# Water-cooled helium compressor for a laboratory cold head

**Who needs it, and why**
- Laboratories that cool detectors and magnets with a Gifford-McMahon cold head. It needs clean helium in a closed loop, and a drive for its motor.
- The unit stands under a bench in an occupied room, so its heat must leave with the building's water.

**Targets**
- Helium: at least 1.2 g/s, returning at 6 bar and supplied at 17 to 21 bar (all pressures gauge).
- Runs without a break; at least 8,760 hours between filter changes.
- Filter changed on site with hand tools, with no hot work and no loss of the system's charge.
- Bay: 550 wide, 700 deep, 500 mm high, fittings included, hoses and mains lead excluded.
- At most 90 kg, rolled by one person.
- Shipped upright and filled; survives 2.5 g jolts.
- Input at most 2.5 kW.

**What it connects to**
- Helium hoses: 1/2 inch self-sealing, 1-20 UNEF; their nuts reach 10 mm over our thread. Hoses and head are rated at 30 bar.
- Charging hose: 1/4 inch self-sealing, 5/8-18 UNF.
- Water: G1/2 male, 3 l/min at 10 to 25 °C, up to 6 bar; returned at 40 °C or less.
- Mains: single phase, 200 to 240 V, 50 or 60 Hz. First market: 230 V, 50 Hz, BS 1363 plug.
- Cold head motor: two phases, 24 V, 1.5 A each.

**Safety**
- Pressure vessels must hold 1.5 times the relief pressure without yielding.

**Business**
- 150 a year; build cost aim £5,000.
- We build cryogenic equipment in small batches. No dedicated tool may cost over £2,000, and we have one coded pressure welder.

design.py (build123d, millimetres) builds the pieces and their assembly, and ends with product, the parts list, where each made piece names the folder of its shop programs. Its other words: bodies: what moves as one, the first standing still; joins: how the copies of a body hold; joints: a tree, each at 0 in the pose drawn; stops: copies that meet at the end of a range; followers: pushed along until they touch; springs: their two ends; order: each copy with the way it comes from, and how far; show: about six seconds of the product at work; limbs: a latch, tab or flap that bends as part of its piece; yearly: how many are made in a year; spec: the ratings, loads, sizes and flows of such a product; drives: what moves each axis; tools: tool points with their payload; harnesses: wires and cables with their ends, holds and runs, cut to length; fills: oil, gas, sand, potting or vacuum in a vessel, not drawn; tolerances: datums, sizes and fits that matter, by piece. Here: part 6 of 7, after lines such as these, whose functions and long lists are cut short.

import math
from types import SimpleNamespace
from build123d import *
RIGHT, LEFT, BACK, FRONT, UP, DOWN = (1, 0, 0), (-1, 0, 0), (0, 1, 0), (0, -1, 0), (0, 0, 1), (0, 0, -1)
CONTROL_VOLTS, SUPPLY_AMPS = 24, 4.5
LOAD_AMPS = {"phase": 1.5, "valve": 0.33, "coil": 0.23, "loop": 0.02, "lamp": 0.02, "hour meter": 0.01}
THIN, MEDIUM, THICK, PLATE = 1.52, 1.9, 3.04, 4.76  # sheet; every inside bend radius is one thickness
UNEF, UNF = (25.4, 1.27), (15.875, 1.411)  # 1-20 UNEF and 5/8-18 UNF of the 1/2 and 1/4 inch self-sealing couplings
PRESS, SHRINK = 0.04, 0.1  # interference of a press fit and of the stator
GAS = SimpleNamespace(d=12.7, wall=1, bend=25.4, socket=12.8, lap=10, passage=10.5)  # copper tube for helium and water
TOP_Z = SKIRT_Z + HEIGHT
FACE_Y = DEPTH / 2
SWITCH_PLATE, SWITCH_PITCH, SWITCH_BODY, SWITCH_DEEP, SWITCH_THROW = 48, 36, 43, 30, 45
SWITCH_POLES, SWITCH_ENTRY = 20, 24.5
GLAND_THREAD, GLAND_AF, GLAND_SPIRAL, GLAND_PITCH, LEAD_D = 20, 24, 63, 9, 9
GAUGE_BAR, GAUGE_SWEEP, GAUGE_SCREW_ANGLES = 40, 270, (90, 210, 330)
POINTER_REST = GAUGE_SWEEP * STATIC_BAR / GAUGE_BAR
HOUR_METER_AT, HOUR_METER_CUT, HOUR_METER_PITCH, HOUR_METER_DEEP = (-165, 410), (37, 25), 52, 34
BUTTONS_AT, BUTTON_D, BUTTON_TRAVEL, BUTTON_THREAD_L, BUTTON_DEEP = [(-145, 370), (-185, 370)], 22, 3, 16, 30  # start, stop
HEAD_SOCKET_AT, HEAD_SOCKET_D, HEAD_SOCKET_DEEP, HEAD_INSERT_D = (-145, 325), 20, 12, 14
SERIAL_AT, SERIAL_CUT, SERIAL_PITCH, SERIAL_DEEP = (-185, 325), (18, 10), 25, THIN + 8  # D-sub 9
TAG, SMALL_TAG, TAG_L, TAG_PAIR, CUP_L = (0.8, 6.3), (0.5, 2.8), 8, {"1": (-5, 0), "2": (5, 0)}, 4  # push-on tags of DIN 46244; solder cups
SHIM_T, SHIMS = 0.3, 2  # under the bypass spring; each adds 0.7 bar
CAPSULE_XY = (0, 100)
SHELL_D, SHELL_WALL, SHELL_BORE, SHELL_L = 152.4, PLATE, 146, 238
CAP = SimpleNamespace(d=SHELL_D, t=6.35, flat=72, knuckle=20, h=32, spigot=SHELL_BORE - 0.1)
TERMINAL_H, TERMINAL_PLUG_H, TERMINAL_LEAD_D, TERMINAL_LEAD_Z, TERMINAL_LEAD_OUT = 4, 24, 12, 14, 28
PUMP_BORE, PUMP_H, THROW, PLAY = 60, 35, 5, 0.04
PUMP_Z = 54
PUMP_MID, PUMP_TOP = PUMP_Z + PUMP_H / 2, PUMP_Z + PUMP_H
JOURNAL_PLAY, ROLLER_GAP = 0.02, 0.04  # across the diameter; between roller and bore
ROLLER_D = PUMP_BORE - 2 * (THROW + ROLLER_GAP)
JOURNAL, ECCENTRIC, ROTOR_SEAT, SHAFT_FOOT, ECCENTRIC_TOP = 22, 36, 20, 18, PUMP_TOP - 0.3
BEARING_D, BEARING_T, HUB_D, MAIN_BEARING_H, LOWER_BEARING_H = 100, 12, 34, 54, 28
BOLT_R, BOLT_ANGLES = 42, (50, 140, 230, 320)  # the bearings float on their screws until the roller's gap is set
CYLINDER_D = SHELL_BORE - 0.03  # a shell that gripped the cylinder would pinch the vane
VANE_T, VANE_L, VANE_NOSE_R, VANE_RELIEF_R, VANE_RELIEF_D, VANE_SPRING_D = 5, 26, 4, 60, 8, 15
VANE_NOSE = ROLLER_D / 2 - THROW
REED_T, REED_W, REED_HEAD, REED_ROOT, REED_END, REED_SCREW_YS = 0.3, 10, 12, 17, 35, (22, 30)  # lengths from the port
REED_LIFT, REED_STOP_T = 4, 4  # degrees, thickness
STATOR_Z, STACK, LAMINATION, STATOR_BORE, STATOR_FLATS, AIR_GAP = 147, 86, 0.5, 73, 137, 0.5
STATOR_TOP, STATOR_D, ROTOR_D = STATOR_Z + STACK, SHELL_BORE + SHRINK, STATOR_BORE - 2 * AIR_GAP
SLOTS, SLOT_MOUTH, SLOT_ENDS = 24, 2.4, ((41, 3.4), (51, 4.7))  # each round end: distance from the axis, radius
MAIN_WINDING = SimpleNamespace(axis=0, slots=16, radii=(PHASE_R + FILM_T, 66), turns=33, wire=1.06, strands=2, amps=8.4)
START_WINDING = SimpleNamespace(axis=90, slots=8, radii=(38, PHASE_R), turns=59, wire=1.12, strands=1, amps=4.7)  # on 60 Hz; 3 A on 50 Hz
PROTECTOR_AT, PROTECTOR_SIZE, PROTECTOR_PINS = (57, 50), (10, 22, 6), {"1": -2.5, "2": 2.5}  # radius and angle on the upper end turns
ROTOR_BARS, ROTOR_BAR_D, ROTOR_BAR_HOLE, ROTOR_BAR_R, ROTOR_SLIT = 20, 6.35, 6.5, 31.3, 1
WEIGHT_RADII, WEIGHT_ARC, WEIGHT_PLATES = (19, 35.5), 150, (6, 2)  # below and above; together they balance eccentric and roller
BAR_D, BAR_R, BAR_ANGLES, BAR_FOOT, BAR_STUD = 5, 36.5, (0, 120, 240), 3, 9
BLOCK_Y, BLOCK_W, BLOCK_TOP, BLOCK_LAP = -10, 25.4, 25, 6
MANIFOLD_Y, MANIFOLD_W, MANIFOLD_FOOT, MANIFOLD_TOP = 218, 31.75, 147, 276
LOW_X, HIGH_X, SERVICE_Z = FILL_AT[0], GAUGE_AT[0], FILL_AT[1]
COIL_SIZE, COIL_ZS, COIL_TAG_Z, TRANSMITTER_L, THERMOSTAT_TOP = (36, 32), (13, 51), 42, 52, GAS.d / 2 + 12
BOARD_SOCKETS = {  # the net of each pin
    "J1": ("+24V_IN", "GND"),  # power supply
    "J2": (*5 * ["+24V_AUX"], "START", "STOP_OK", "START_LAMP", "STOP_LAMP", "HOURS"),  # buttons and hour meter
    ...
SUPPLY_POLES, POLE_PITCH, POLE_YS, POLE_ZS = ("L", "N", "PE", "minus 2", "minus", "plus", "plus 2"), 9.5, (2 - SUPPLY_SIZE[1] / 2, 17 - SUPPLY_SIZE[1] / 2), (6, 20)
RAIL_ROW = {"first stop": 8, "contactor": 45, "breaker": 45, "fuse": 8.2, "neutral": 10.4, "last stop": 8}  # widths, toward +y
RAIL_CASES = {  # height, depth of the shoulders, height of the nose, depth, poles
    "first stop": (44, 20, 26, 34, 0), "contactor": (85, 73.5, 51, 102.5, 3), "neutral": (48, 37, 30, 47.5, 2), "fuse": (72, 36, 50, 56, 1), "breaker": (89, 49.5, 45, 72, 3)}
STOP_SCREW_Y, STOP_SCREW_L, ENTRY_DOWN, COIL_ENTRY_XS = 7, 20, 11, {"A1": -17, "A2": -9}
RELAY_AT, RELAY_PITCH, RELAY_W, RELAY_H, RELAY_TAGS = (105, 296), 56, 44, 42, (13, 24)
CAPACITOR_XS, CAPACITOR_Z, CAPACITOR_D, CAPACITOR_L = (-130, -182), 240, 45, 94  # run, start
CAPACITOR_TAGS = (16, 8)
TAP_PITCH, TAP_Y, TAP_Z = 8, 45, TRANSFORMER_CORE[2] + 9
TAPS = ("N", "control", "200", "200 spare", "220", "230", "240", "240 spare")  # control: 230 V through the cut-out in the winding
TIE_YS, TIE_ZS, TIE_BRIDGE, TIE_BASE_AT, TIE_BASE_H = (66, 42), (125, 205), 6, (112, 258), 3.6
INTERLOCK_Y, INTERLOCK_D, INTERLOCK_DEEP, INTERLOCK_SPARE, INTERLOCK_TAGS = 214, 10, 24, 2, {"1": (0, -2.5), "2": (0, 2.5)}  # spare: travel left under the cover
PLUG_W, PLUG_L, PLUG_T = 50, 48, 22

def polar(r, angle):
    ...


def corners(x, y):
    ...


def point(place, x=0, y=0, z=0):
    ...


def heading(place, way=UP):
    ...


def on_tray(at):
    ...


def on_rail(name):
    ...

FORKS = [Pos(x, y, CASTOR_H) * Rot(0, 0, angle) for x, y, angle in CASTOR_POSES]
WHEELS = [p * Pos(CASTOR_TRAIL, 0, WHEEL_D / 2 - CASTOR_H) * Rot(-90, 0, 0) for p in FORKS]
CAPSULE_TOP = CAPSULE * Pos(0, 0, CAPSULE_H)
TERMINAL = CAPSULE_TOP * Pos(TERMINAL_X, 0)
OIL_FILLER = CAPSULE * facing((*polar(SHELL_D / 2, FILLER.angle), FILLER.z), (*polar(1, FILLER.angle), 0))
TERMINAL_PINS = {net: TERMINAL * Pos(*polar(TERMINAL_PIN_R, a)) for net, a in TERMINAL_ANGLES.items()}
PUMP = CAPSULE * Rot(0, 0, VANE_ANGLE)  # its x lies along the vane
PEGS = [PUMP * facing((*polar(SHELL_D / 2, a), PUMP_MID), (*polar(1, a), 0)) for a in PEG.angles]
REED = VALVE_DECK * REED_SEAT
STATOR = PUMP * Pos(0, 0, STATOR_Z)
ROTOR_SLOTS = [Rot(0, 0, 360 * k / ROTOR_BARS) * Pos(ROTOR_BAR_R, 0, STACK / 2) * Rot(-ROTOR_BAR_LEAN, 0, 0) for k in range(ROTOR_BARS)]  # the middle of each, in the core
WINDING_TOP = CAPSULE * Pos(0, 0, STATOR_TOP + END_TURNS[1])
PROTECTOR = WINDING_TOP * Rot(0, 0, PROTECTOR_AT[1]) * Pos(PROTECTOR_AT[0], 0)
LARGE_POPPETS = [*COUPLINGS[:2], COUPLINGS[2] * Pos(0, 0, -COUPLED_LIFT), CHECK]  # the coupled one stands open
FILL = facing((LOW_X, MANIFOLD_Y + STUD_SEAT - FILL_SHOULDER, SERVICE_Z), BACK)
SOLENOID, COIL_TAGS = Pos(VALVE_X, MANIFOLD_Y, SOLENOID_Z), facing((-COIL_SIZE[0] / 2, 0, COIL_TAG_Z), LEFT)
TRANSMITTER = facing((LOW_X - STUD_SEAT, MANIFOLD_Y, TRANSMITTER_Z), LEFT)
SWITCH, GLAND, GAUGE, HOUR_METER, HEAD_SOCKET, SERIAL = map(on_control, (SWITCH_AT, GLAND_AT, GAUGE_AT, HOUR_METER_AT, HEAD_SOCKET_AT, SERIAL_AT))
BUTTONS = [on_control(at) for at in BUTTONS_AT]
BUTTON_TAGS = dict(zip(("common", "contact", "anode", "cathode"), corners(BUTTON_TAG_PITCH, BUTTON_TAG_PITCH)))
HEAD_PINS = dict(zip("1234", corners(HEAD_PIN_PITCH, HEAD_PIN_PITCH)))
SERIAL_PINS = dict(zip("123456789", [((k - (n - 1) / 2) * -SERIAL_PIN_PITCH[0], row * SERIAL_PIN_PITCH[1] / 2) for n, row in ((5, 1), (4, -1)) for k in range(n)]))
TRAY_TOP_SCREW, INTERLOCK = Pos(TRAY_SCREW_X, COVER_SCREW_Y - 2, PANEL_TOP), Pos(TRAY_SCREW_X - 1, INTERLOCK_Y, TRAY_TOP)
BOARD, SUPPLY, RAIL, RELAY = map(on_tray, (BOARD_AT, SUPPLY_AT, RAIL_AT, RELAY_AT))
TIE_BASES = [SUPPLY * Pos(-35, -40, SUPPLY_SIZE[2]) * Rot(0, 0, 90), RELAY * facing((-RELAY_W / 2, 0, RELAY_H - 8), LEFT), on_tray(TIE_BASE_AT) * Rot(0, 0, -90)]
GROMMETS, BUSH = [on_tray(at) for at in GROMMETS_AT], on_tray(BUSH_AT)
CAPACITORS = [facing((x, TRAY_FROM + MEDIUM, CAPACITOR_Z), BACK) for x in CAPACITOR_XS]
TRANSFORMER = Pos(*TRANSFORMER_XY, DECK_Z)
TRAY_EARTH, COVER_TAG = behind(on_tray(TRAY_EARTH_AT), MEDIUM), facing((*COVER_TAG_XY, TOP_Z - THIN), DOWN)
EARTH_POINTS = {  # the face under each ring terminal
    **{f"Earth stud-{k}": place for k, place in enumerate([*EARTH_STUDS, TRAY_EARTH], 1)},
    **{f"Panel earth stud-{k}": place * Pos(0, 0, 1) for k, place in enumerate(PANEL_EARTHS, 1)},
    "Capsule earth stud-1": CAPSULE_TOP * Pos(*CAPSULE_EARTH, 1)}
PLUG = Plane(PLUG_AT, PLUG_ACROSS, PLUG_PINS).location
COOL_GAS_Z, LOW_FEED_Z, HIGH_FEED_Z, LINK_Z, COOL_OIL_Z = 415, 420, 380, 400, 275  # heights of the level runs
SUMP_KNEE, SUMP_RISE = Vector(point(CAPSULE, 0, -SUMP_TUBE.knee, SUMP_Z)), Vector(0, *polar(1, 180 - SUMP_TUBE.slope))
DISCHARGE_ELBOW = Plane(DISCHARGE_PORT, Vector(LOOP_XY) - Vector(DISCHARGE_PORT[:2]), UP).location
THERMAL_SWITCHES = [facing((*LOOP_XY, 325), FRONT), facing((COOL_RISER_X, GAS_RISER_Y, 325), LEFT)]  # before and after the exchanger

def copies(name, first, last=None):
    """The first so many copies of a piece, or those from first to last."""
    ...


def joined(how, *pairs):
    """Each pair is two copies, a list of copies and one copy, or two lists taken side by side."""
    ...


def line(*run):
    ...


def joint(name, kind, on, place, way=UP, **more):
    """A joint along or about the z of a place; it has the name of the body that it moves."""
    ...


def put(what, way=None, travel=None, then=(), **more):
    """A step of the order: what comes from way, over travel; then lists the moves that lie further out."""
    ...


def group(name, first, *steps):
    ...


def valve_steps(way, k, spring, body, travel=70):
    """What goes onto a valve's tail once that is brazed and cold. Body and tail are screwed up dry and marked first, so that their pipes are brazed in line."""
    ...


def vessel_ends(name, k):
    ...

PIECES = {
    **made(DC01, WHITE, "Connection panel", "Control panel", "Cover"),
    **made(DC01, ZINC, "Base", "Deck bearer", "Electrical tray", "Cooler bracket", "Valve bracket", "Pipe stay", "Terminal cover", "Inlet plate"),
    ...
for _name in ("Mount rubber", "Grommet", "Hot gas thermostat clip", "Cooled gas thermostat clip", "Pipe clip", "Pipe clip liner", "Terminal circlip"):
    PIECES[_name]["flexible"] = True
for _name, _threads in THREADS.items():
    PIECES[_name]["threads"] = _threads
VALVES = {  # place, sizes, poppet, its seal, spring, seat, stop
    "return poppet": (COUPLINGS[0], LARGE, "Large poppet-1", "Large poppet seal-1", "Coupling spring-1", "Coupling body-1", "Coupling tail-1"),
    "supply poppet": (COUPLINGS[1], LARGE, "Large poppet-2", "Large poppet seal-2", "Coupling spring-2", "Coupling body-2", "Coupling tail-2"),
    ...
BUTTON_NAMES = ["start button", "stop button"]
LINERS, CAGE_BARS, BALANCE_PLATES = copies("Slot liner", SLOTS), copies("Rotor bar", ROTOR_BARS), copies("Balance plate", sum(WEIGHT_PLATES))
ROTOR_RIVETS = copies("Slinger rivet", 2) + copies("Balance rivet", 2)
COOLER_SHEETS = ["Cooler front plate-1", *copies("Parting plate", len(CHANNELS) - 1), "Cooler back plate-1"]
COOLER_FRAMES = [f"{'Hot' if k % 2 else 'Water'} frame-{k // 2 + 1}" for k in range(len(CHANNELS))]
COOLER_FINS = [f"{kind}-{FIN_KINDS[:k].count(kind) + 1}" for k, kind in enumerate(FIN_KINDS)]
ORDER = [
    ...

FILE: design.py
    group("rotor", "Motor rotor-1", *[put(bar, heading(STATOR * place), 110) for bar, place in zip(CAGE_BARS, ROTOR_SLOTS)], put("End ring-1", DOWN, 20), put("End ring-2", UP, 20),
          *[put(plate, DOWN, 20) for plate in BALANCE_PLATES[:WEIGHT_PLATES[0]]],
          *[put(copy, UP, 20) for copy in (*BALANCE_PLATES[WEIGHT_PLATES[0]:], copies("Slinger spacer", 2), "Oil slinger-1")], put(ROTOR_RIVETS, UP, 140)),
    group("pump and rotor", "@pump", put("@rotor", UP, 120)),  # the rotor cools before it meets the stator
    group("capsule bottom", "Bottom cap-1", put("Capsule foot-1", DOWN, 20)),
    group("capsule top", "Top cap-1", put("Crown plate-1", DOWN, 50), *[put(copy, UP, 40) for copy in ("Port boss-5", "Lifting lug-1", "Terminal fence-1", "Capsule earth stud-1")],
          put(["Glass terminal-1", *copies("Glass terminal bead", 3), *copies("Glass terminal pin", 3)], DOWN, 60)),
    group("sump outlet", "Sump boss-1", put("Sump tube-1", BACK, 20)),
    # Both seats are ground in line once the filler boss is welded. Three feeler strips stand in the air gap until the pegs are welded, and the gap is gauged again before the top goes on
    group("capsule", "Capsule shell-1", put("Filler boss-1", heading(OIL_FILLER), 20), put("@stator", UP, 170), put("@pump and rotor", DOWN, 240),
          *[put(peg, heading(place), 20) for peg, place in zip(copies("Cylinder peg", 3), PEGS)],
          put("@sump outlet", FRONT, 16, [tuple(SUMP_RISE * 50)]), put("Suction tube-1", FRONT, 50),
          put("@capsule bottom", DOWN, 40), put("@capsule top", UP, 40)),
    put("@capsule", UP, 60),
    *[put(copy, UP, 320) for copy in (copies("Snubber sleeve", 4), copies("Mount nut", 5, 8), copies("Snubber nut", 9, 12))],

    *vessel_ends("buffer", 2),
    group("buffer", "Vessel shell-2", put("@buffer bottom", DOWN, 30), *[put(copy, UP, 40) for copy in ("Adsorber screen-3", "Filter pad-3", "Adsorber screen-4")], put("@buffer head", UP, 220)),
    put("@buffer", UP, 340),
    group("element lid", "Upper element disc-1", put("Inlet tube-1", UP, 150)),
    group("element", "Lower element disc-1", put(["Element core-1", "Element cage-1", "Element jacket-1", *copies("Support bar", 3)], UP, 30),
          *[put(copy, UP, 180) for copy in ("Coarse wool-1", "Drain mesh-1", "Fine wool-1", "Outer wool-1", "Outer mesh-1", "Element seal-1")]),
    group("separator head", "Separator head-1", put([*copies("Large neck", 5, 7), "Small neck-3"], UP, 20), put("@element lid", DOWN, 20), put("Drain tube-1", DOWN, 20), put("@element", DOWN, 240),
          *[put(nut, UP, BAR_STUD - 1, [(*polar(40, a), 0)]) for nut, a in zip(copies("Element nut", 3), BAR_ANGLES)]),
    group("separator", "Separator floor-1", put("Separator foot-1", DOWN, 20), put("Separator shell-1", UP, 20), put("@separator head", UP, 240)),
    put("@separator", UP, 340),
    put(copies("Vessel washer", 5, 10), UP, 340),
    put(copies("Vessel screw", 5, 10), UP, 350),

    group("gauge line", "Gauge nipple-1", put("Gauge nut-1", FRONT, 30), put("Gauge pipe-1", FRONT, 40)),  # the nut hangs free until the gauge is in
    group("high side", "High manifold-1", put("Valve tube-2", LEFT, 20)),
    group("valves", "Low manifold-1", put(["Bypass tube-1", "Valve tube-1"], RIGHT, 30), put("Equalising valve-1", RIGHT, 120),  # brazed in under a wet cloth, without its coil
          put("@high side", RIGHT, 30), put("@gauge line", FRONT, 50)),

    *[group(f"restrictor {k}", f"Restrictor body-{k}", *[put(copy, UP, 50) for copy in (jet, f"Strainer-{k}", f"Restrictor cap-{k}")], put(f"Injection pipe-{k}", DOWN, 20))
      for k, jet in ((1, "Injection orifice-1"), (2, "Drain orifice-1"))],
    group("injector", "Injection block-1", put("@restrictor 1", LEFT, 20), put("@restrictor 2", RIGHT, 20)),
    put("@injector", FRONT, 12, [(0, 0, 260)]),
    group("union", "Union nose-1", *[put(copy, BACK, 50) for copy in ("Union nut-1", "Union barrel-1", "Elbow pipe-4")]),  # the nut hangs free until the adsorber stands
    group("adsorber loop", "Adsorber hose-1", put("@union", UP, 30), put("Adsorber loop pipe-1", UP, 30)),
    group("discharge line", "Discharge pipe-1", put("Discharge elbow-1", heading(DISCHARGE_ELBOW, LEFT), 30)),
    group("suction line", "Suction tee-1", put("Elbow pipe-3", FRONT, 20), put("Suction pipe-1", BACK, 20)),
    *[group(f"large poppet {k}", f"Large poppet-{k}", put(f"Large poppet seal-{k}", heading(place), 10)) for k, place in enumerate(LARGE_POPPETS, 1)],
    group("return line", "Return pipe-1", put("Coupling tail-1", FRONT, 20), put("Check valve body-1", LEFT, 20)),
    group("check valve", "Coupling tail-4", put("Buffer pipe-1", LEFT, 20), *valve_steps(RIGHT, 4, "Check spring-1", "@return line")),
    put("Cooled oil pipe-1", UP, 9, [(0, -25, 0), (0, 0, 340)]),
    put("Hot oil pipe-1", FRONT, 46, [(0, 0, 300)]),
    *[put(copy, UP, 350) for copy in ("High feed pipe-1", "@adsorber loop", "Cooled gas pipe-1", "@discharge line")],
    put("Oil drain pipe-1", UP, 9, [(-16, 0, 0), (0, 0, 300)]),
    *[put(copy, UP, 350) for copy in ("@suction line", "Low feed pipe-1", "@check valve")],
    put("@valves", DOWN, 12, [(0, 130, 0)]),  # bare, on a brazing jig that stands in for their bracket
    *[group(f"cooler bracket {k}", f"Cooler bracket-{k}", put(copies("Bracket nut", 2 * k - 1, 2 * k), BACK, 5, [(s * 30, 0, 0)])) for k, s in ((1, 1), (2, -1))],
    group("exchanger", COOLER_SHEETS[0], put(copies("Stack pin", 2), BACK, 20), *[put(copy, BACK, 60) for layer in zip(COOLER_FRAMES, COOLER_FINS, COOLER_SHEETS[1:]) for copy in layer],
          put(copies("Large neck", 2), FRONT, 20), put(copies("Large neck", 3, 4) + copies("Small neck", 2), BACK, 20)),
    group("cooler", "@exchanger", put(copies("Cooler stud", 4), FRONT, 30), put(["Water inlet pipe-1", "Water outlet pipe-1"], FRONT, 30), put(copies("Water bulkhead", 2), FRONT, 30),
          *[put(f"@cooler bracket {k}", FRONT, 14, [(s * 60, 0, 0)]) for k, s in ((1, -1), (2, 1))], put(copies("Cooler nut", 4), FRONT, 14, [(0, 0, 170)])),
    put("@cooler", FRONT, 200),
    # All is brazed and cold before the valves' bracket, the pipe clips, the oil, the seals and the instruments go in
    group("valve bracket", "Valve bracket-1", put(copies("Foot nut", 2), UP, 110), put(copies("Manifold nut", 4), FRONT, 20)),
    put("@valve bracket", LEFT, 25, [(0, 0, 16), (-300, 0, 0)]),
    put(copies("Foot screw", 2), DOWN, 90),
    put(copies("Manifold screw", 4), BACK, 60),
    group("pipe stay", "Pipe stay-1", put(copies("Clip nut", 2), BACK, 20), put(copies("Foot nut", 6, 7), UP, 150)),
    put("@pipe stay", UP, 2, [(0, -280, 0)]),
    put(copies("Stay screw", 2), DOWN, 90),
    *[put([f"Pipe clip-{k}", f"Pipe clip liner-{k}"], way, 29, [(0, 0, 260)]) for k, way in ((1, LEFT), (2, RIGHT))],
    put(copies("Clip screw", 2), FRONT, 250),
    *[put(copy, heading(OIL_FILLER), 28, [(0, 0, 260)]) for copy in ("Sealing ring-3", "Oil plug-1")],
    *[put(copy, UP, 14, [(16, 0, 0), (0, 0, 130)]) for copy in ("Sealing ring-1", "Safety valve-1")],
    put("Equalising valve coil-1", UP, 200),
    group("bypass valve", "Bypass tail-1", *[put(copy, RIGHT, 60) for copy in (
        *copies("Bypass shim", SHIMS), "Bypass body seal-1", "Bypass spring-1", "Bypass poppet-1", "Bypass valve body-1", "Bypass tip seal-1")]),
    *[put(copy, LEFT, 160) for copy in ("Sealing ring-2", "Pressure transmitter-1", "Large sealing ring-2", "@bypass valve")],
    group("fill poppet", "Small poppet-1", put("Small poppet seal-1", BACK, 10)),
    group("fill valve", "Fill body-1", *[put(copy, FRONT, 70) for copy in ("@fill poppet", "Fill spring-1", "Fill tail-1")], put("Fill gasket-1", BACK, 20)),
    *[put(copy, BACK, 50) for copy in ("Large sealing ring-1", "@fill valve")],

    *valve_steps(FRONT, 1, "Coupling spring-1", "Coupling body-1"),
    *[group(name.lower(), f"{name}-1", put(f"{name} seal-1", way, 10)) for name, way in (("Union sleeve", BACK), ("Union poppet", FRONT))],
    *[put(copy, FRONT, 320) for copy in ("Sleeve spring-1", "@union sleeve", "@union poppet")],
    *vessel_ends("adsorber", 1),
    group("inlet saddle", "Inlet saddle-1", put(copies("Bracket nut", 5, 8), FRONT, 50)),
    group("adsorber can", "Vessel shell-1", put("@inlet saddle", BACK, 20), put("Adsorber screen-2", UP, 30), put("@adsorber head", UP, 220)),
    # It is filled standing on its head: the charcoal is poured round the dip tube, whose mouth stands above the bed, and shaken down; the bottom goes on last
    group("adsorber", "@adsorber can", put("Filter pad-2", DOWN, 200), put("Charcoal-1", DOWN, 200),  # granules, drawn as one block
          *[put(copy, DOWN, 50) for copy in ("Filter pad-1", "Adsorber screen-1", "@adsorber bottom")],
          put(copies("Elbow pipe", 2), UP, 30), put("Coupling tail-2", FRONT, 30), put("Coupling tail-3", BACK, 30),
          *valve_steps(FRONT, 2, "Coupling spring-2", "Coupling body-2"),
          *valve_steps(BACK, 3, "Union spring-1", "Coupling body-3"),
          *[put(copy, BACK, 30) for copy in ("Inlet plate-1", ["Toothed washer-3", *copies("Bracket washer", 5, 8)], ["Jam nut-3", *copies("Bracket screw", 5, 8)], "Coupling gasket-3")]),
    put("@adsorber", FRONT, 270),  # to change it later: undo the union and swing it aside on its hose, slide the vessel 43 back out of the panel, and lift it out
    put(copies("Vessel washer", 4), UP, 380),
    put(copies("Vessel screw", 4), UP, 390),
    put(["Hot gas thermostat-1", "Hot gas thermostat clip-1"], FRONT, 14, [(0, 0, 140)]),
    put(["Cooled gas thermostat-1", "Cooled gas thermostat clip-1"], LEFT, 14, [(0, 0, 140)]),

    put(["Transformer-1", "Transformer bobbin-1", "Transformer winding-1", "Transformer terminals-1"], UP, 380),
    put(copies("Transformer screw", 4), UP, 390),
    group("tray", "Electrical tray-1", put(copies("Foot nut", 3, 5), UP, 5, [(-130, 0, 0)]), put("Tray nut-1", DOWN, 5, [(0, 40, 0)]), put(copies("Tray nut", 2, 5) + copies("Standoff", 6), RIGHT, 30),
          put(copies("Grommet", 2), RIGHT, 30), put(["Earth stud-6", "Strain relief bush-1"], LEFT, 30), put(["Cover interlock-1", "Cover interlock plunger-1"], UP, 40),
          put(["Mounting rail-1", "Start relay-1", "Control board-1", "Power supply-1", "Power supply terminals-1"], LEFT, 130),
          put(copies("Tray screw", 2, 5) + copies("Board screw", 6), LEFT, 130), put(copies("Tie base", 3), LEFT, 130), *[put(copies(f"Power supply {part}", 4), RIGHT, 30) for part in ("washer", "screw")],
          *[put(copy, BACK, 190) for copy in ("Rail end stop-1", "Contactor-1", "Circuit breaker-1", "Fuse terminal-1", "Neutral terminal-1", "Rail end stop-2")], put(copies("End stop screw", 2), LEFT, 130),
          put("Run capacitor-1", BACK, 11, [(-130, 0, 0)]), put("Start capacitor-1", BACK, 11, [(-80, 0, 0)]), put(copies("Capacitor nut", 2), FRONT, 30)),
    put("@tray", UP, 380),
    put(copies("Foot screw", 3, 5), DOWN, 90),
    *[put(copy, UP, 80) for copy in ("Terminal plug-1", "Terminal cover-1", "Terminal circlip-1")],

    *[group(name.lower(), f"{name}-1", put(stud, inside, 30), put(copies("Spacer nut", k, k + 1), LEFT, 20), put(copies("Spacer nut", k + 2, k + 3), RIGHT, 20))
      for name, stud, inside, k in (("Connection panel", "Panel earth stud-1", BACK, 1), ("Control panel", "Panel earth stud-2", FRONT, 5))],
    put("@connection panel", FRONT, 70),
    put(copies("Panel screw", 4) + copies("Toothed washer", 2) + copies("Water washer", 2) + copies("Bracket washer", 4), FRONT, 60),
    put(copies("Jam nut", 2) + copies("Water nut", 2) + copies("Bracket screw", 4) + copies("Coupling gasket", 2), FRONT, 60),
    group("controls", "@control panel", put(copies("Instrument nut", 5), FRONT, 40), put(["Mains switch body-1", "Serial socket-1", "Serial socket insert-1"], FRONT, 40),
          put([f"Mains switch {part}-1" for part in ("frame", "legend", "knob", "grip")], BACK, 40),
          *[put([f"Push button body-{k}", f"Push button-{k}", f"Push button contacts-{k}"], BACK, 80) for k in (1, 2)], put(["Cable gland-1", "Gland spiral-1"], BACK, 60),
          put(["Hour meter-1", "Cold head socket-1", "Cold head socket insert-1", *copies("Jack post", 2)], BACK, 150), put(copies("Instrument screw", 4, 5), BACK, 110),
          put(["Gland nut-1", "Cold head socket nut-1", *copies("Push button nut", 2)], FRONT, 60)),
    put("@controls", BACK, 90),
    put(copies("Panel screw", 5, 8), BACK, 120),
    put("Tray screw-1", UP, 30),
    put("Gauge gasket-1", BACK, 150),
    put([f"Gauge {part}-1" for part in ("case", "dial", "pointer", "window")], BACK, 150),
    put(copies("Instrument screw", 3) + ["Fill cap-1"], BACK, 120),
    put(copies("Earth nut", 5), UP, 15, [(-130, 0, 0)]),
    put("Earth nut-6", RIGHT, 45, [(0, 0, 80)]),
    *[put(nut, inside, 30, [(-100, 0, 0)]) for nut, inside in (("Earth nut-7", BACK), ("Earth nut-8", FRONT))],
    put("Earth nut-9", UP, 80),
    group("cover", "Cover-1", put("Cover earth tag-1", DOWN, 420)),
    put("@cover", UP, 420),
    put([f"Cover screw-{k}" for k in (1, 2, 5, 6)], LEFT, 30),
    put([f"Cover screw-{k}" for k in (3, 4, 7, 8)], RIGHT, 30),
    put(["Mains plug-1", "Mains plug pins-1"], UP, 30),
]


def terminals(on, by, place, out, **pins):
    """Wire ends on a unit, at points in its own coordinates."""
    middle = [sum(values) / len(pins) for values in zip(*pins.values())]
    return {"on": on, "by": by, "at": point(place, *middle), "out": heading(place, out), "pins": {name: point(place, *at) for name, at in pins.items()}}

def rail_terminals(on, name, side, **poles):
    """Ferrules in the upper (side 1) or lower entries of a device on the rail."""
    height, shoulder, _, _, count = RAIL_CASES[name]
    return terminals(on, "ferrule", on_rail(name), (0, side, 0), **{pin: ((k - (count + 1) / 2) * RAIL_ROW[name] / count, side * height / 2, shoulder - ENTRY_DOWN) for pin, k in poles.items()})


def capacitor_tags(on, place):
    return terminals(on, "spade 6.3", place, UP, **{pin: (x, y, CAPACITOR_L + TAG_L / 2) for pin, (x, y) in zip(("A1", "A2", "B"), corners(*CAPACITOR_TAGS))})


def switch_terminals(side):
    return terminals("Mains switch body-1", "ferrule", SWITCH, (0, side, 0), **{pin: (s * SWITCH_POLES / 2, side * SWITCH_BODY / 2, -SWITCH_ENTRY) for pin, s in (("L", -1), ("N", 1))})


def tray_ties(y, bundle):
    return {f"tie {k}": {"tie": "Electrical tray-1", "at": point(on_tray((y, z)), z=bundle / 2), "along": UP} for k, z in enumerate(TIE_ZS, 1)}


def base_tie(k, bundle):
    return {"tie": {"tie": f"Tie base-{k}", "at": point(TIE_BASES[k - 1], z=TIE_BASE_H + bundle / 2), "along": heading(TIE_BASES[k - 1], BACK)}}


def supply_terminals(*poles):
    return terminals("Power supply terminals-1", "ferrule", SUPPLY, FRONT, **{pole: ((SUPPLY_POLES.index(pole) - 3) * POLE_PITCH, POLE_YS[0], sum(POLE_ZS) / 2) for pole in poles})


def spades(on, place, root, way=1, places=TAG_PAIR, size=TAG):
    return terminals(on, f"spade {size[1]}", place, (0, 0, way), **{pin: (*xy, root + way * TAG_L / 2) for pin, xy in places.items()})


def solder_cups(on, place, deep, places, used):
    return terminals(on, "solder", place, DOWN, **{pin: (*places[pin], -deep - CUP_L) for pin in used})


def earth_ring(stud, out):
    return {"on": stud, "by": "ring M5", "at": point(EARTH_POINTS[stud]), "out": out, "row": heading(EARTH_POINTS[stud])}


def earth_bond(name, after, start, length, end, *way):
    return {"name": name, "after": after, "ends": {"frame": start, "sheet": end}, "runs": [["frame", length, *way, "sheet"]], "wires": [["PE", "frame.1", "sheet.1", EARTH]]}


def winding_leads(on, phase, angle):
    return {"on": on, "by": "lead", "at": point(WINDING_TOP, *polar(sum(phase.radii) / 2, angle)), "out": (*polar(1, angle + 90), 1), "row": (*polar(1, angle), 0), "pitch": 2.6}


def board_plug(ref):
    return {"board": "Control board-1", "ref": ref}


def board_wires(ref, size, *wires):
    """From each pin of one of BOARD_SOCKETS in turn: far end, colour, amps."""
    return [[net, f"board.{k}", to, f"{size} mm2 {colour}", amps] for k, (net, (to, colour, amps)) in enumerate(zip(BOARD_SOCKETS[ref], wires), 1)]


AMPS, MOTOR_AMPS, START_AMPS, CONTROL_AMPS = 9.5, 10.1, START_WINDING.amps, 0.7
BROWN, BLUE, EARTH, RED = (f"1.5 mm2 {colour} 600 V" for colour in ("brown", "blue", "green-yellow", "red"))
LEAD_COIL = [(x, y, TOP_Z + up) for x, y, up in (
    (-60, -90, 14), (-105, -82, 6), (-148, -70, 5), (-170, -42, 22), (-160, -12, 46), (-128, -2, 54), (-88, -15, 48), (-45, -36, 34), (-5, -58, 20), (35, -72, 8),
    (64, -44, 14), (54, -10, 34), (20, 4, 38), (-25, 18, 42), (-72, 32, 52), (-110, 46, 58), (-140, 74, 44), (-126, 106, 16), (-78, 117, 5), (-10, 106, 5), (42, 82, 13),
    (60, 45, 24), (35, 10, 22), (-12, -12, 16), (-60, -40, 12), (-105, -32, 5), (-140, 20, 5), (-158, 100, 5), (-120, 160, 5), (-20, 175, 5), (60, 190, 8), (110, 230, 18))]
LEAD_DROP = [(x, FACE_Y + out, z) for x, out, z in (
    (140, 35, 445), (160, 60, 370), (165, 80, 200), (130, 115, 60), (40, 150, 8), (-70, 170, 20), (-145, 160, 62), (-172, 125, 93))]

# Supplies and loads
#   Mains, 200 to 240 V, 9.5 A at 230 V: plug, lead, two-pole switch, the breaker's first pole, autotransformer. It is wired to the 240 V tap, for British mains.
#   Motor, 200 V 10.1 A from the 200 V tap (on 60 Hz from the 240 V tap): the breaker's other poles, contactor, start relay, run and start capacitors, glass terminal;
#   its protector lies in the winding. The transformer passes 340 VA, and 430 VA at most before the breaker trips, or 480 VA on 60 Hz.
#   24 V 4.5 A: the transformer's cut-out, which thus drops the contactor, T5A fuse, power supply, control board.
#   The board drives the cold head's two phases and, behind a 1 A fuse, equalising valve, hour meter, button lamps and contactor coil;
#   the coil's current runs through the cover's interlock, the stop button and both thermostats. It reads these, the start button, the transmitter and the serial socket.
HARNESSES = [
    {"name": "Mains lead",  # the earth core lies in a loop: if the lead slips in its gland, that core is the last to come taut
     "ends": {"plug": {"on": "Mains plug-1", "by": "mould", "at": point(PLUG, 0, -PLUG_L / 2, PLUG_T / 2), "out": heading(PLUG, FRONT)},
              "strip": {"by": "strip", "at": point(GLAND, z=-30), "along": FRONT},
              "switch": switch_terminals(-1),
              "earth": earth_ring("Earth stud-1", BACK)},
     "holds": {"guard": {"by": "Gland spiral-1", "at": point(GLAND, z=90), "along": FRONT}, "gland": {"by": "Cable gland-1", "at": point(GLAND, z=12), "along": FRONT}},
     "runs": [["plug", 2450, *LEAD_COIL, *LEAD_DROP, "guard", 78, "gland", 42, "strip"], ["strip", 75, (-175, 202, 112), "switch"], ["strip", 170, (-150, 190, 92), (-140, 160, 105), (-165, 165, 118), (-198, 178, 100), "earth"]],
     "cables": [{"kind": "3x1.5 rubber cable", "d": LEAD_D, "from": "plug", "to": "strip",
                 "cores": [["L", "L", "1", "brown", AMPS], ["N", "N", "2", "blue", AMPS], ["PE", "E", "3", "green-yellow"]]}],
     "wires": [["L", "strip.1", "switch.L", BROWN, AMPS], ["N", "strip.2", "switch.N", BLUE, AMPS], ["PE", "strip.3", "earth.1", EARTH]]},
    {"name": "Switch loom", "after": "@controls",
     "ends": {"switch": switch_terminals(1), "breaker": rail_terminals("Circuit breaker-1", "breaker", 1, L=1), "neutral": rail_terminals("Neutral terminal-1", "neutral", 1, N=1)},
     "holds": {"fork": {"at": (-162, 208, 254), "along": (0.5, -1, 0.7)}},
     "runs": [["switch", 60, "fork", 56, "breaker"], ["fork", 58, "neutral"]],
     "wires": [["L on", "switch.L", "breaker.L", BROWN, AMPS], ["N on", "switch.N", "neutral.N", BLUE, AMPS]]},
    {"name": "Transformer loom", "after": "Terminal plug-1",
     "ends": {"breaker": rail_terminals("Circuit breaker-1", "breaker", -1, L=1, M=2, N=3), "fuse": rail_terminals("Fuse terminal-1", "fuse", -1, L=1),
              "neutral": rail_terminals("Neutral terminal-1", "neutral", -1, N1=1, N2=2),
              "taps": terminals("Transformer terminals-1", "ferrule", TRANSFORMER, BACK,
                                **{pin: ((TAPS.index(pin) - (len(TAPS) - 1) / 2) * TAP_PITCH, TAP_Y, TAP_Z) for pin in ("N", "control", "200", "240")})},
     "holds": {"fork": {"at": (-150, 122, 112), "along": (-0.5, -1, 0)}},
     "runs": [["breaker", 46, "fork", 150, (-185, 76, 145), "taps"], ["fuse", 85, "fork"], ["neutral", 100, "fork"]],
     "wires": [["L guarded", "breaker.L", "taps.240", BROWN, AMPS], ["N on", "neutral.N1", "taps.N", BLUE, 1.7], ["N on", "neutral.N2", "breaker.N", BLUE, MOTOR_AMPS],
               ["200 V", "taps.200", "breaker.M", BROWN, MOTOR_AMPS], ["230 V", "taps.control", "fuse.L", BROWN, CONTROL_AMPS]]},
    {"name": "Starter links", "after": "End stop screw-2",
     "ends": {"breaker": rail_terminals("Circuit breaker-1", "breaker", 1, M=2, N=3), "contactor": rail_terminals("Contactor-1", "contactor", 1, N=1, L=3)},
     "runs": [["breaker", 65, "contactor"]],
     "wires": [["200 V guarded", "breaker.M", "contactor.L", BROWN, MOTOR_AMPS], ["N guarded", "breaker.N", "contactor.N", BLUE, MOTOR_AMPS]]},
    {"name": "Control supply loom", "after": "Terminal plug-1",
     "ends": {"fuse": rail_terminals("Fuse terminal-1", "fuse", 1, L=1), "neutral": rail_terminals("Neutral terminal-1", "neutral", 1, N=2), "earth": earth_ring("Earth stud-3", RIGHT),
              "supply": supply_terminals("L", "N", "PE")},
     "holds": {"fork": {"at": (-112, 25, 274), "along": FRONT}, **tray_ties(TIE_YS[0], 3.6), **base_tie(3, 6.6)},
     "runs": [["fuse", 90, "tie", 95, "fork", 62, "supply"], ["neutral", 100, "tie"], ["earth", 72, "tie 1", 81, "tie 2", 90, "fork"]],
     "wires": [["L fused", "fuse.L", "supply.L", BROWN, CONTROL_AMPS], ["N on", "neutral.N", "supply.N", BLUE, CONTROL_AMPS], ["PE", "earth.1", "supply.PE", EARTH]]},
    {"name": "Motor loom", "after": "Terminal plug-1",
     "ends": {"contactor": rail_terminals("Contactor-1", "contactor", -1, N=1, L=3),
              "relay": terminals("Start relay-1", "spade 6.3", RELAY, UP, **{pin: (i * RELAY_TAGS[0], j * RELAY_TAGS[1] / 2, RELAY_H + TAG_L / 2) for pin, i, j in (("5A", -1, -1), ("5B", -1, 1), ("1", 0, -1), ("2A", 1, -1), ("2B", 1, 1))}),
              "run": capacitor_tags("Run capacitor-1", CAPACITORS[0]), "start": capacitor_tags("Start capacitor-1", CAPACITORS[1]),
              "motor": {"on": "Terminal plug-1", "by": "mould", "at": point(TERMINAL, 0, -TERMINAL_LEAD_OUT, TERMINAL_LEAD_Z), "out": FRONT},
              "earth": earth_ring("Earth stud-2", RIGHT), "shell": earth_ring("Capsule earth stud-1", FRONT)},
     "holds": {"fork": {"at": (-178, 68, 272), "along": FRONT}, "top fork": {"at": (-42, 30, 395), "along": (0.7, 0.2, 0.7)}, **tray_ties(TIE_YS[1], 7.4),
               "bush": {"by": "Strain relief bush-1", "at": point(BUSH, z=-MEDIUM), "along": RIGHT}},
     "runs": [["contactor", 145, (-135, 85, 100), (-112, 52, 95), "tie 1"], ["fork", 85, "run"], ["relay", 58, "fork", 65, "start"], ["earth", 88, "tie 1", 81, "tie 2", 130, (-140, 72, 255), "fork"],
              {"via": ["fork", 105, "bush", 120, "top fork"], "cover": "braid"}, ["top fork", 58, "motor"], ["top fork", 70, "shell"]],
     "wires": [["Common", "contactor.L", "relay.5A", BROWN, MOTOR_AMPS], ["Common", "relay.5B", "motor.1", BROWN, MOTOR_AMPS],
               ["Run", "contactor.N", "start.A1", BLUE, MOTOR_AMPS], ["Run", "start.A2", "run.A1", BLUE, MOTOR_AMPS], ["Run", "run.A2", "motor.2", BLUE, MOTOR_AMPS],
               ["Boost", "start.B", "relay.1", RED], ["Start", "run.B", "relay.2A", RED, START_AMPS], ["Start", "relay.2B", "motor.3", RED, START_AMPS], ["PE", "earth.1", "shell.1", EARTH]]},
    {"name": "Stator leads", "after": "@capsule bottom",
     "ends": {"main": winding_leads("Main winding-1", MAIN_WINDING, 108), "auxiliary": winding_leads("Start winding-1", START_WINDING, 95),
              "protector": terminals("Winding protector-1", "weld", PROTECTOR, BACK, **{pin: (x, PROTECTOR_SIZE[1] / 2 + CUP_L, PROTECTOR_SIZE[2] / 2) for pin, x in PROTECTOR_PINS.items()}),
              **{net: {"on": f"Glass terminal pin-{k}", "by": "bullet", "at": point(place, z=-7), "out": DOWN} for k, (net, place) in enumerate(TERMINAL_PINS.items(), 1)}},
     "holds": {"fork": {"at": point(CAPSULE_TOP, -46, 22, -28), "along": (0.4, -1, 0)}},
     "runs": [["main", 55, "fork"], ["auxiliary", 60, "fork"], ["protector", 105, point(CAPSULE_TOP, *polar(60, 115), -24), "fork"], *[["fork", length, net] for net, length in zip(TERMINAL_PINS, (40, 42, 55))]],
     "wires": [[net, start, end, f"1.5 mm2 {colour} PTFE", amps] for net, start, end, colour, amps in (
         ("Common", "Common.1", "protector.1", "brown", MOTOR_AMPS), ("Star", "protector.2", "main.1", "black", MAIN_WINDING.amps), ("Star", "protector.2", "auxiliary.1", "black", START_AMPS),
         ("Run", "main.2", "Run.1", "blue", MAIN_WINDING.amps), ("Start", "auxiliary.2", "Start.1", "red", START_AMPS))]},
    {"name": "Board supply lead", "after": "End stop screw-2",
     "ends": {"board": board_plug("J1"), "supply": supply_terminals("minus", "plus")},
     "holds": base_tie(1, 5),
     "runs": [{"via": ["board", 75, "tie", 105, (-136, -48, 300), (-126, -54, 282), "supply"], "cover": "twisted"}],
     "wires": board_wires("J1", 0.75, ("supply.plus", "red", SUPPLY_AMPS), ("supply.minus", "black", SUPPLY_AMPS))},
    {"name": "Contactor coil lead", "after": "End stop screw-2",
     "ends": {"board": board_plug("J5"),
              "coil": terminals("Contactor-1", "ferrule", on_rail("contactor"), BACK, **{pin: (x, RAIL_CASES["contactor"][2] / 2, RAIL_CASES["contactor"][3] - ENTRY_DOWN) for pin, x in COIL_ENTRY_XS.items()})},
     "holds": base_tie(2, 3.8),
     "runs": [{"via": ["board", 52, "tie", 110, (-165, 136, 268), "coil"], "cover": "sleeve"}],
     "wires": board_wires("J5", 0.25, ("coil.A1", "red", LOAD_AMPS["coil"]), ("coil.A2", "violet", LOAD_AMPS["coil"]))},
    {"name": "Thermostat loom", "after": "Terminal plug-1",
     "ends": {"board": board_plug("J4"), "hot": spades("Hot gas thermostat-1", THERMAL_SWITCHES[0], THERMOSTAT_TOP), "cooled": spades("Cooled gas thermostat-1", THERMAL_SWITCHES[1], THERMOSTAT_TOP)},
     "holds": {"top tie": {"tie": "Low feed pipe-1", "at": (-71.3, 0, LOW_FEED_Z - GAS.d / 2 - 2.6), "along": FRONT},
               "tie": {"tie": "Suction pipe-1", "at": (CAPSULE_XY[0], BLOCK_Y + GAS.d / 2 + 2.6, 334), "along": DOWN}, "fork": {"at": (45, -18, 312), "along": (1, -0.3, 0.3)}},
     "runs": [{"via": ["board", 122, (-136, 38, 396), point(GROMMETS[1], z=12), point(GROMMETS[1], z=-12), "top tie", 135, "tie", 65, "fork"], "cover": "sleeve"}, ["fork", 70, "hot"], ["fork", 37, "cooled"]],
     "wires": board_wires("J4", 0.25, *[(f"{gas}.{pin}", f"{colour} PTFE", LOAD_AMPS["coil"]) for gas, colour in (("hot", "orange"), ("cooled", "white")) for pin in TAG_PAIR])},
    {"name": "Valve lead", "after": "Terminal plug-1",
     "ends": {"board": board_plug("J8"), "coil": spades("Equalising valve coil-1", SOLENOID * COIL_TAGS, 0)},
     "holds": {"tie": {"tie": "Low feed pipe-1", "at": (LOW_X, MANIFOLD_Y + GAS.d / 2 + 2.3, 303), "along": (0.6, 0, -1)}},
     "runs": [{"via": ["board", 135, (-138, 200, 318), point(GROMMETS[0], z=12), point(GROMMETS[0], z=-10), "tie", 48, "coil"], "cover": "sleeve"}],
     "wires": board_wires("J8", 0.5, ("coil.1", "red", LOAD_AMPS["valve"]), ("coil.2", "grey", LOAD_AMPS["valve"]))},
    {"name": "Transmitter cable", "after": "Terminal plug-1",
     "ends": {"board": board_plug("J7"), "transmitter": {"on": "Pressure transmitter-1", "by": "M12 4", "at": point(TRANSMITTER, z=TRANSMITTER_L), "out": LEFT, "exit": UP}},
     "runs": [["board", 145, (-170, 172, 330), "transmitter"]],
     "cables": [{"kind": "2x0.25 screened cable", "d": 4.7, "from": "board", "to": "transmitter",
                 "cores": [["+24V_AUX", "1", "1", "brown", LOAD_AMPS["loop"]], ["LOOP", "2", "3", "blue", LOAD_AMPS["loop"]]]}]},
    {"name": "Panel loom", "after": "@controls",
     "ends": {"board": board_plug("J2"), "meter": spades("Hour meter-1", HOUR_METER, -HOUR_METER_DEEP, -1),
              "interlock": spades("Cover interlock-1", INTERLOCK, -INTERLOCK_DEEP, -1, INTERLOCK_TAGS, SMALL_TAG),
              **{name: spades(f"Push button contacts-{k}", BUTTONS[k - 1], -BUTTON_DEEP, -1, BUTTON_TAGS, SMALL_TAG) for k, name in enumerate(("start", "stop"), 1)}},
     "holds": {"fork": {"at": (-165, 168, 394), "along": (-0.6, 1, -0.3)}},
     "runs": [{"via": ["board", 60, (-146, 165, 402), "fork"], "cover": "ties"}, ["fork", 55, "start"], ["fork", 55, "stop"], ["fork", 40, "meter"],
              ["fork", 95, (-150, 186, 388), (-122, 200, 380), "interlock"]],
     "wires": board_wires("J2", 0.25, *zip(
         ("start.common", "interlock.1", "start.anode", "stop.anode", "meter.1", "start.contact", "stop.contact", "start.cathode", "stop.cathode", "meter.2"),
         (*5 * ["red"], "white", "orange", "violet", "pink", "grey"), 2 * (0.01, LOAD_AMPS["coil"], LOAD_AMPS["lamp"], LOAD_AMPS["lamp"], LOAD_AMPS["hour meter"])))
         + [["COVER_OK", "interlock.2", "stop.common", "0.25 mm2 yellow", LOAD_AMPS["coil"]]]},
    {"name": "Cold head lead", "after": "@controls",
     "ends": {"board": board_plug("J3"), "socket": solder_cups("Cold head socket insert-1", HEAD_SOCKET, HEAD_SOCKET_DEEP, HEAD_PINS, "1234")},
     "runs": [{"via": ["board", 80, (-148, 200, 340), "socket"], "cover": "twisted"}],
     "wires": board_wires("J3", 0.5, *[(f"socket.{pin}", colour, LOAD_AMPS["phase"]) for pin, colour in zip("1324", ("black", "red", "white", "orange"))])},
    {"name": "Serial lead", "after": "@controls",  # wired as a modem is: it sends on 2 and listens on 3
     "ends": {"board": board_plug("J6"), "socket": solder_cups("Serial socket insert-1", SERIAL, SERIAL_DEEP, SERIAL_PINS, "235")},
     "runs": [{"via": ["board", 135, (-145, 178, 372), (-178, 195, 335), "socket"], "cover": "twisted"}],
     "wires": board_wires("J6", 0.25, ("socket.2", "white", 0.01), ("socket.3", "grey", 0.01), ("socket.5", "black", 0.01))},
    earth_bond("Connection panel bond", "@connection panel", earth_ring("Earth stud-4", RIGHT), 100, earth_ring("Panel earth stud-1", DOWN)),
    earth_bond("Control panel bond", "@controls", earth_ring("Earth stud-5", BACK), 72, earth_ring("Panel earth stud-2", DOWN)),
    earth_bond("Cover bond", "Terminal plug-1", earth_ring("Earth stud-6", FRONT), 200, spades("Cover earth tag-1", COVER_TAG, 1, places={"1": (0, 0)}), (-95, -110, 385), (-135, -175, 380)),
]


def ground_round(d, z, size, x=0, **more):
    return {"at": (x, d / 2, z), "size": size, "ra": 0.4, **more}


def ground_face(y, z, x=0):
    return {"at": (x, y, z), "place": 0.005, "ra": 0.4}


def gauged(seat, *features):
    """Datum A is the face through the point seat, datum B the first feature."""
    return {"general": "ISO 2768-mK", "datums": [seat, features[0]["at"]], "features": features}


TOLERANCES = {  # only a film of oil seals the pump's gaps
    "Pump cylinder": gauged((0, PUMP_BORE / 2 + 3, 0), ground_round(PUMP_BORE, PUMP_H / 2, "H5"), ground_face(PUMP_BORE / 2 + 3, PUMP_H), ground_round(CYLINDER_D, PUMP_H / 2, "h6", position=0.02),
                            *[{"at": (BOLT_R, s * VANE_T / 2, PUMP_H / 2), "place": 0.008} for s in (-1, 1)]),
    "Vane": {"general": "ISO 2768-mK", "datums": [(VANE_L / 2, 0, 0), (VANE_L / 2, (PLAY - VANE_T) / 2, PUMP_H / 2)],
             "features": [ground_face(0, PUMP_H - PLAY, VANE_L / 2), ground_face((VANE_T - PLAY) / 2, PUMP_H / 2, VANE_L / 2)]},
    "Roller": gauged((0, ECCENTRIC / 2 + 3, 0), ground_round(ECCENTRIC, PUMP_H / 2, "H5"), ground_round(ROLLER_D, PUMP_H / 2, "h5", position=0.008), ground_face(ECCENTRIC / 2 + 3, PUMP_H - PLAY)),
    **{name: gauged((0, JOURNAL, 0), ground_round(JOURNAL, way * BEARING_T, "H5")) for name, way in (("Main bearing", 1), ("Lower bearing", -1))},
    "Eccentric shaft": gauged((-ECCENTRIC / 2, 0, PUMP_Z), ground_round(JOURNAL - JOURNAL_PLAY, PUMP_TOP + BEARING_T, "h5"), ground_round(JOURNAL - JOURNAL_PLAY, PUMP_Z - BEARING_T, "h5", position=0.01),
                              ground_round(ECCENTRIC - JOURNAL_PLAY, PUMP_MID, "h5", -THROW, position=0.01), ground_round(ROTOR_SEAT + PRESS, STATOR_Z + STACK / 2, "h5")),
    # These three keep the air gap even
    "Motor rotor": gauged((0, ROTOR_SEAT, 0), {"at": (0, ROTOR_SEAT / 2, STACK / 2), "size": "H6"}, {"at": (*polar(ROTOR_D / 2, 180 / ROTOR_BARS), STACK / 2), "size": "h7", "position": 0.02}),
    "Motor stator": gauged((0, STATOR_FLATS / 2 - 3, 0), {"at": (*polar(STATOR_D / 2, 45), STACK / 2), "size": "js6"}, {"at": (0, STATOR_BORE / 2, STACK / 2), "size": "H7", "position": 0.02}),
    "Capsule shell": gauged((0, SHELL_D / 2 - 1, CAP.h), {"at": (0, SHELL_BORE / 2, PUMP_MID), "size": "JS6"},
                            {"at": (0, SHELL_BORE / 2, STATOR_TOP), "size": "JS6", "position": 0.02}),  # it still grips the stator when the pressure swells it
}


def pump_turn(k, also=None):
    stations = [(0, 0, {}), (45, 0, {}), (110, REED_LIFT, {}), (170, 0, {}), (360, 0, also or {})]
    return [{"move": {"shaft": 360 * k + angle, "roller": -(360 * k + angle), "reed": lift, **more}, "seconds": round((angle - before[0]) / 360, 2), "steady": True}
            for before, (angle, lift, more) in line(*stations)]


product = {
    "name": "Water-cooled helium compressor",
    "yearly": 150,
    "pieces": PIECES,
    "bodies": {
        # The frame includes the capsule, which rocks on its rubber, and the adsorber's union, whose nut, sleeve and poppet move only when it is uncoupled
        "frame": ["Base-1"],
        "shaft": ["Eccentric shaft-1", "Oil pickup-1", "Motor rotor-1", *CAGE_BARS, *copies("End ring", 2), *BALANCE_PLATES, *ROTOR_RIVETS,
                  "Oil slinger-1", *copies("Slinger spacer", 2)],
        "roller": ["Roller-1"],
        "vane": ["Vane-1"],
        **{name: [copy for copy in valve[2:4] if copy] for name, valve in VALVES.items()},
        "fill cap": ["Fill cap-1"],
        "mains knob": ["Mains switch knob-1", "Mains switch grip-1"],
        "gauge pointer": ["Gauge pointer-1"],
        "interlock": ["Cover interlock plunger-1"],
        **{name: [f"Push button-{k}"] for k, name in enumerate(BUTTON_NAMES, 1)},
        **{f"swivel {k}": [f"Castor fork-{k}"] for k in range(1, 5)},
        **{f"wheel {k}": [f"Castor wheel-{k}", f"Castor tyre-{k}"] for k in range(1, 5)},
    },
    "joins": [
        # Self-clinching
        *joined("press", (copies("Skirt nut", 8) + copies("Deck nut", 14) + copies("Castor stud", 16) + copies("Bearer stud", 2) + copies("Earth stud", 5), "Base-1"),
                (copies("Instrument nut", 5), "Control panel-1"), (copies("Foot nut", 2) + copies("Manifold nut", 4), "Valve bracket-1"),
                (copies("Bracket nut", 2), "Cooler bracket-1"), (copies("Bracket nut", 3, 4), "Cooler bracket-2"), (copies("Bracket nut", 5, 8), "Inlet saddle-1"),
                (copies("Foot nut", 3, 5) + copies("Tray nut", 5) + copies("Standoff", 6) + ["Earth stud-6"], "Electrical tray-1")),
        # Driven in cold
        *joined("press", (copies("Cylinder peg", 3) + ["Suction tube-1"], "Pump cylinder-1"), ("Oil pickup-1", "Eccentric shaft-1"),
                *[(inserts, copies("Restrictor body", 2)) for inserts in (["Injection orifice-1", "Drain orifice-1"], copies("Strainer", 2))]),
        *joined("press", ("Motor stator-1", "Capsule shell-1"), ("Motor rotor-1", "Eccentric shaft-1")),
        # Rivet nuts, drawn without the bulge that setting raises behind the sheet
        *joined("crimp", (copies("Spacer nut", 4), "Connection panel-1"), (copies("Spacer nut", 5, 8), "Control panel-1")),
        *joined("overmould", (copies("Large poppet seal", 4), copies("Large poppet", 4))),
        *joined("snap", (["Strain relief bush-1", "Cover interlock-1"], "Electrical tray-1")),
        *joined("glue", (copies("Tie base", 3), ["Power supply-1", "Start relay-1", "Electrical tray-1"])),
        # Threads with high-strength locking adhesive
        *joined("glue", ("Fill body-1", "Low manifold-1"), ("Union poppet-1", "Union nose-1")),
        *joined("glue", (LINERS, "Motor stator-1"), (["Main winding-1", "Start winding-1"], [LINERS[SLOTS // 4], LINERS[0]]), ([*copies("Phase separator", 2), "Winding protector-1"], "Main winding-1")),
        # Copper brazed under vacuum
        *joined("braze", *[(layers, sheets) for layers in (COOLER_FRAMES, COOLER_FINS) for sheets in (COOLER_SHEETS[:-1], COOLER_SHEETS[1:])],
                (copies("Large neck", 2) + copies("Stack pin", 2), COOLER_SHEETS[0]), (copies("Large neck", 3, 4) + copies("Small neck", 2), COOLER_SHEETS[-1])),
        # TIG welds; the glass terminal is resistance welded, studs and tag by capacitor discharge
        *joined("weld", *line("Capsule foot-1", "Bottom cap-1", "Capsule shell-1", "Top cap-1", "Crown plate-1"),
                (["Suction tube-1", "Sump boss-1", "Filler boss-1", *copies("Cylinder peg", 3)], "Capsule shell-1"), ("Sump tube-1", "Sump boss-1"),
                (["Port boss-5", "Lifting lug-1", "Terminal fence-1", "Capsule earth stud-1", "Glass terminal-1"], "Crown plate-1"), (copies("Cooler stud", 4), COOLER_SHEETS[0]),
                (copies("Panel earth stud", 2), ["Connection panel-1", "Control panel-1"]), ("Cover earth tag-1", "Cover-1"),
                *line(*[copies(f"Vessel {part}", 2) for part in ("foot", "bottom", "shell", "head")]),
                (copies("Port boss", 2), "Vessel head-1"), (copies("Port boss", 3, 4), "Vessel head-2"), (copies("Dip tube", 2), ["Port boss-2", "Port boss-4"]),
                ([*copies("Adsorber screen", 2), "Inlet saddle-1"], "Vessel shell-1"), (copies("Adsorber screen", 3, 4), "Vessel shell-2"),
                *line("Separator foot-1", "Separator floor-1", "Separator shell-1", "Separator head-1", "Inlet tube-1", "Upper element disc-1"),
                (["Drain tube-1", *copies("Large neck", 5, 7), "Small neck-3"], "Separator head-1"),
                (["Element core-1", "Element cage-1", "Element jacket-1", *copies("Support bar", 3)], "Lower element disc-1")),
        # Silver brazed by torch, under nitrogen
        *joined("solder", *line("Coupling tail-1", "Return pipe-1", "Check valve body-1"), *line("Coupling tail-4", "Buffer pipe-1", "Port boss-3"),
                *line("Port boss-4", "Elbow pipe-3", "Suction tee-1", "Suction pipe-1", "Injection block-1", "Suction tube-1"),
                *line("Port boss-5", "Discharge elbow-1", "Discharge pipe-1", "Large neck-4"), *line("Large neck-3", "Cooled gas pipe-1", "Large neck-5"),
                *line("Large neck-6", "Adsorber loop pipe-1", "Adsorber hose-1", "Elbow pipe-4", "Union barrel-1", "Union nose-1"),
                *line(copies("Port boss", 2), copies("Elbow pipe", 2), copies("Coupling tail", 2, 3)),
                *line("Large neck-7", "High feed pipe-1", "High manifold-1", "Gauge pipe-1", "Gauge nipple-1"), *line("Suction tee-1", "Low feed pipe-1", "Low manifold-1"),
                *line("Low manifold-1", "Valve tube-1", "Equalising valve-1", "Valve tube-2", "High manifold-1", "Bypass tube-1", "Low manifold-1"),
                *line("Sump boss-1", "Hot oil pipe-1", "Small neck-2"), *line("Small neck-1", "Cooled oil pipe-1", "Restrictor cap-1"), *line("Small neck-3", "Oil drain pipe-1", "Restrictor cap-2"),
                *line(copies("Restrictor cap", 2), copies("Restrictor body", 2), copies("Injection pipe", 2), "Injection block-1"),
                *line("Water bulkhead-2", "Water inlet pipe-1", "Large neck-1"), *line("Large neck-2", "Water outlet pipe-1", "Water bulkhead-1"),
                *[(CAGE_BARS, end_ring) for end_ring in copies("End ring", 2)]),
        *joined("clamp", ("Hot gas thermostat clip-1", "Discharge pipe-1"), ("Cooled gas thermostat clip-1", "Cooled gas pipe-1"),
                (copies("Pipe clip liner", 2), ["Cooled gas pipe-1", "Adsorber loop pipe-1"])),
        # The gaskets are stretched into their grooves, and the plug's sprung sockets push on; all come off by hand
        *joined("press", (copies("Coupling gasket", 3), copies("Coupling body", 3)), ("Fill gasket-1", "Fill body-1"), (copies("Glass terminal pin", 3), "Terminal plug-1")),
        *joined("press", (copies("Castor tyre", 4), copies("Castor wheel", 4)), ("Gauge window-1", "Gauge case-1"), ("Equalising valve coil-1", "Equalising valve-1"), ("Mains plug pins-1", "Mains plug-1"),
                ("Cold head socket insert-1", "Cold head socket-1"), *line(copies("Glass terminal pin", 3), copies("Glass terminal bead", 3), "Glass terminal-1")),
        *joined("crimp", *[(f"{gas} gas thermostat-1", f"{gas} gas thermostat clip-1") for gas in ("Hot", "Cooled")]),
    ],
    "joints": [
        joint("shaft", "hinge", "frame", PUMP * Pos(0, 0, PUMP_MID)),
        joint("roller", "hinge", "shaft", PUMP * Pos(-THROW, 0, PUMP_MID)),
        joint("vane", "slide", "frame", PUMP * Pos(VANE_NOSE + VANE_L / 2, 0, PUMP_MID), RIGHT, range=[0, 2 * THROW]),
        *[joint(name, "slide", "frame", place, DOWN, range=[0, v.lift]) for name, (place, v, *_) in VALVES.items()],
        joint("fill cap", "screw", "frame", FILL, pitch=UNF[1], range=[0, 360 * 11], comes_out=True),
        joint("mains knob", "hinge", "frame", SWITCH, DOWN, range=[0, SWITCH_THROW], holds_by=["Mains switch knob-1", "Mains switch body-1"]),
        joint("gauge pointer", "hinge", "frame", GAUGE, DOWN, range=[-POINTER_REST, GAUGE_SWEEP - POINTER_REST], holds_by="load"),  # held by its Bourdon tube
        *[joint(name, "slide", "frame", place, DOWN, range=[0, BUTTON_TRAVEL]) for name, place in zip(BUTTON_NAMES, BUTTONS)],
        joint("interlock", "slide", "frame", INTERLOCK, DOWN, range=[0, INTERLOCK_SPARE]),  # under the cover; it rises and opens when that comes off
        *[joint(f"swivel {k}", "hinge", "frame", place) for k, place in enumerate(FORKS, 1)],
        *[joint(f"wheel {k}", "hinge", f"swivel {k}", place) for k, place in enumerate(WHEELS, 1)],
    ],
    "stops": [
        *[{"joint": name, "at": at, "between": pair} for name, (_, v, plunger, _, _, seat, tail) in VALVES.items() for at, pair in ((0, [plunger, seat]), (v.lift, [plunger, tail]))],
        {"joint": "reed", "at": REED_LIFT, "between": ["reed", "Reed stop-1"]},
    ],
    "followers": [{"joint": "vane", "between": ["Vane-1", "Roller-1"], "toward": -1}],

    "limbs": [{"name": "reed", "of": "Discharge reed-1", "box": [[-REED_HEAD, -REED_HEAD, -1], [REED_HEAD, REED_ROOT, 1]],
               "at": point(REED, 0, REED_ROOT, REED_T), "axis": heading(REED, LEFT), "range": [0, REED_LIFT]}],
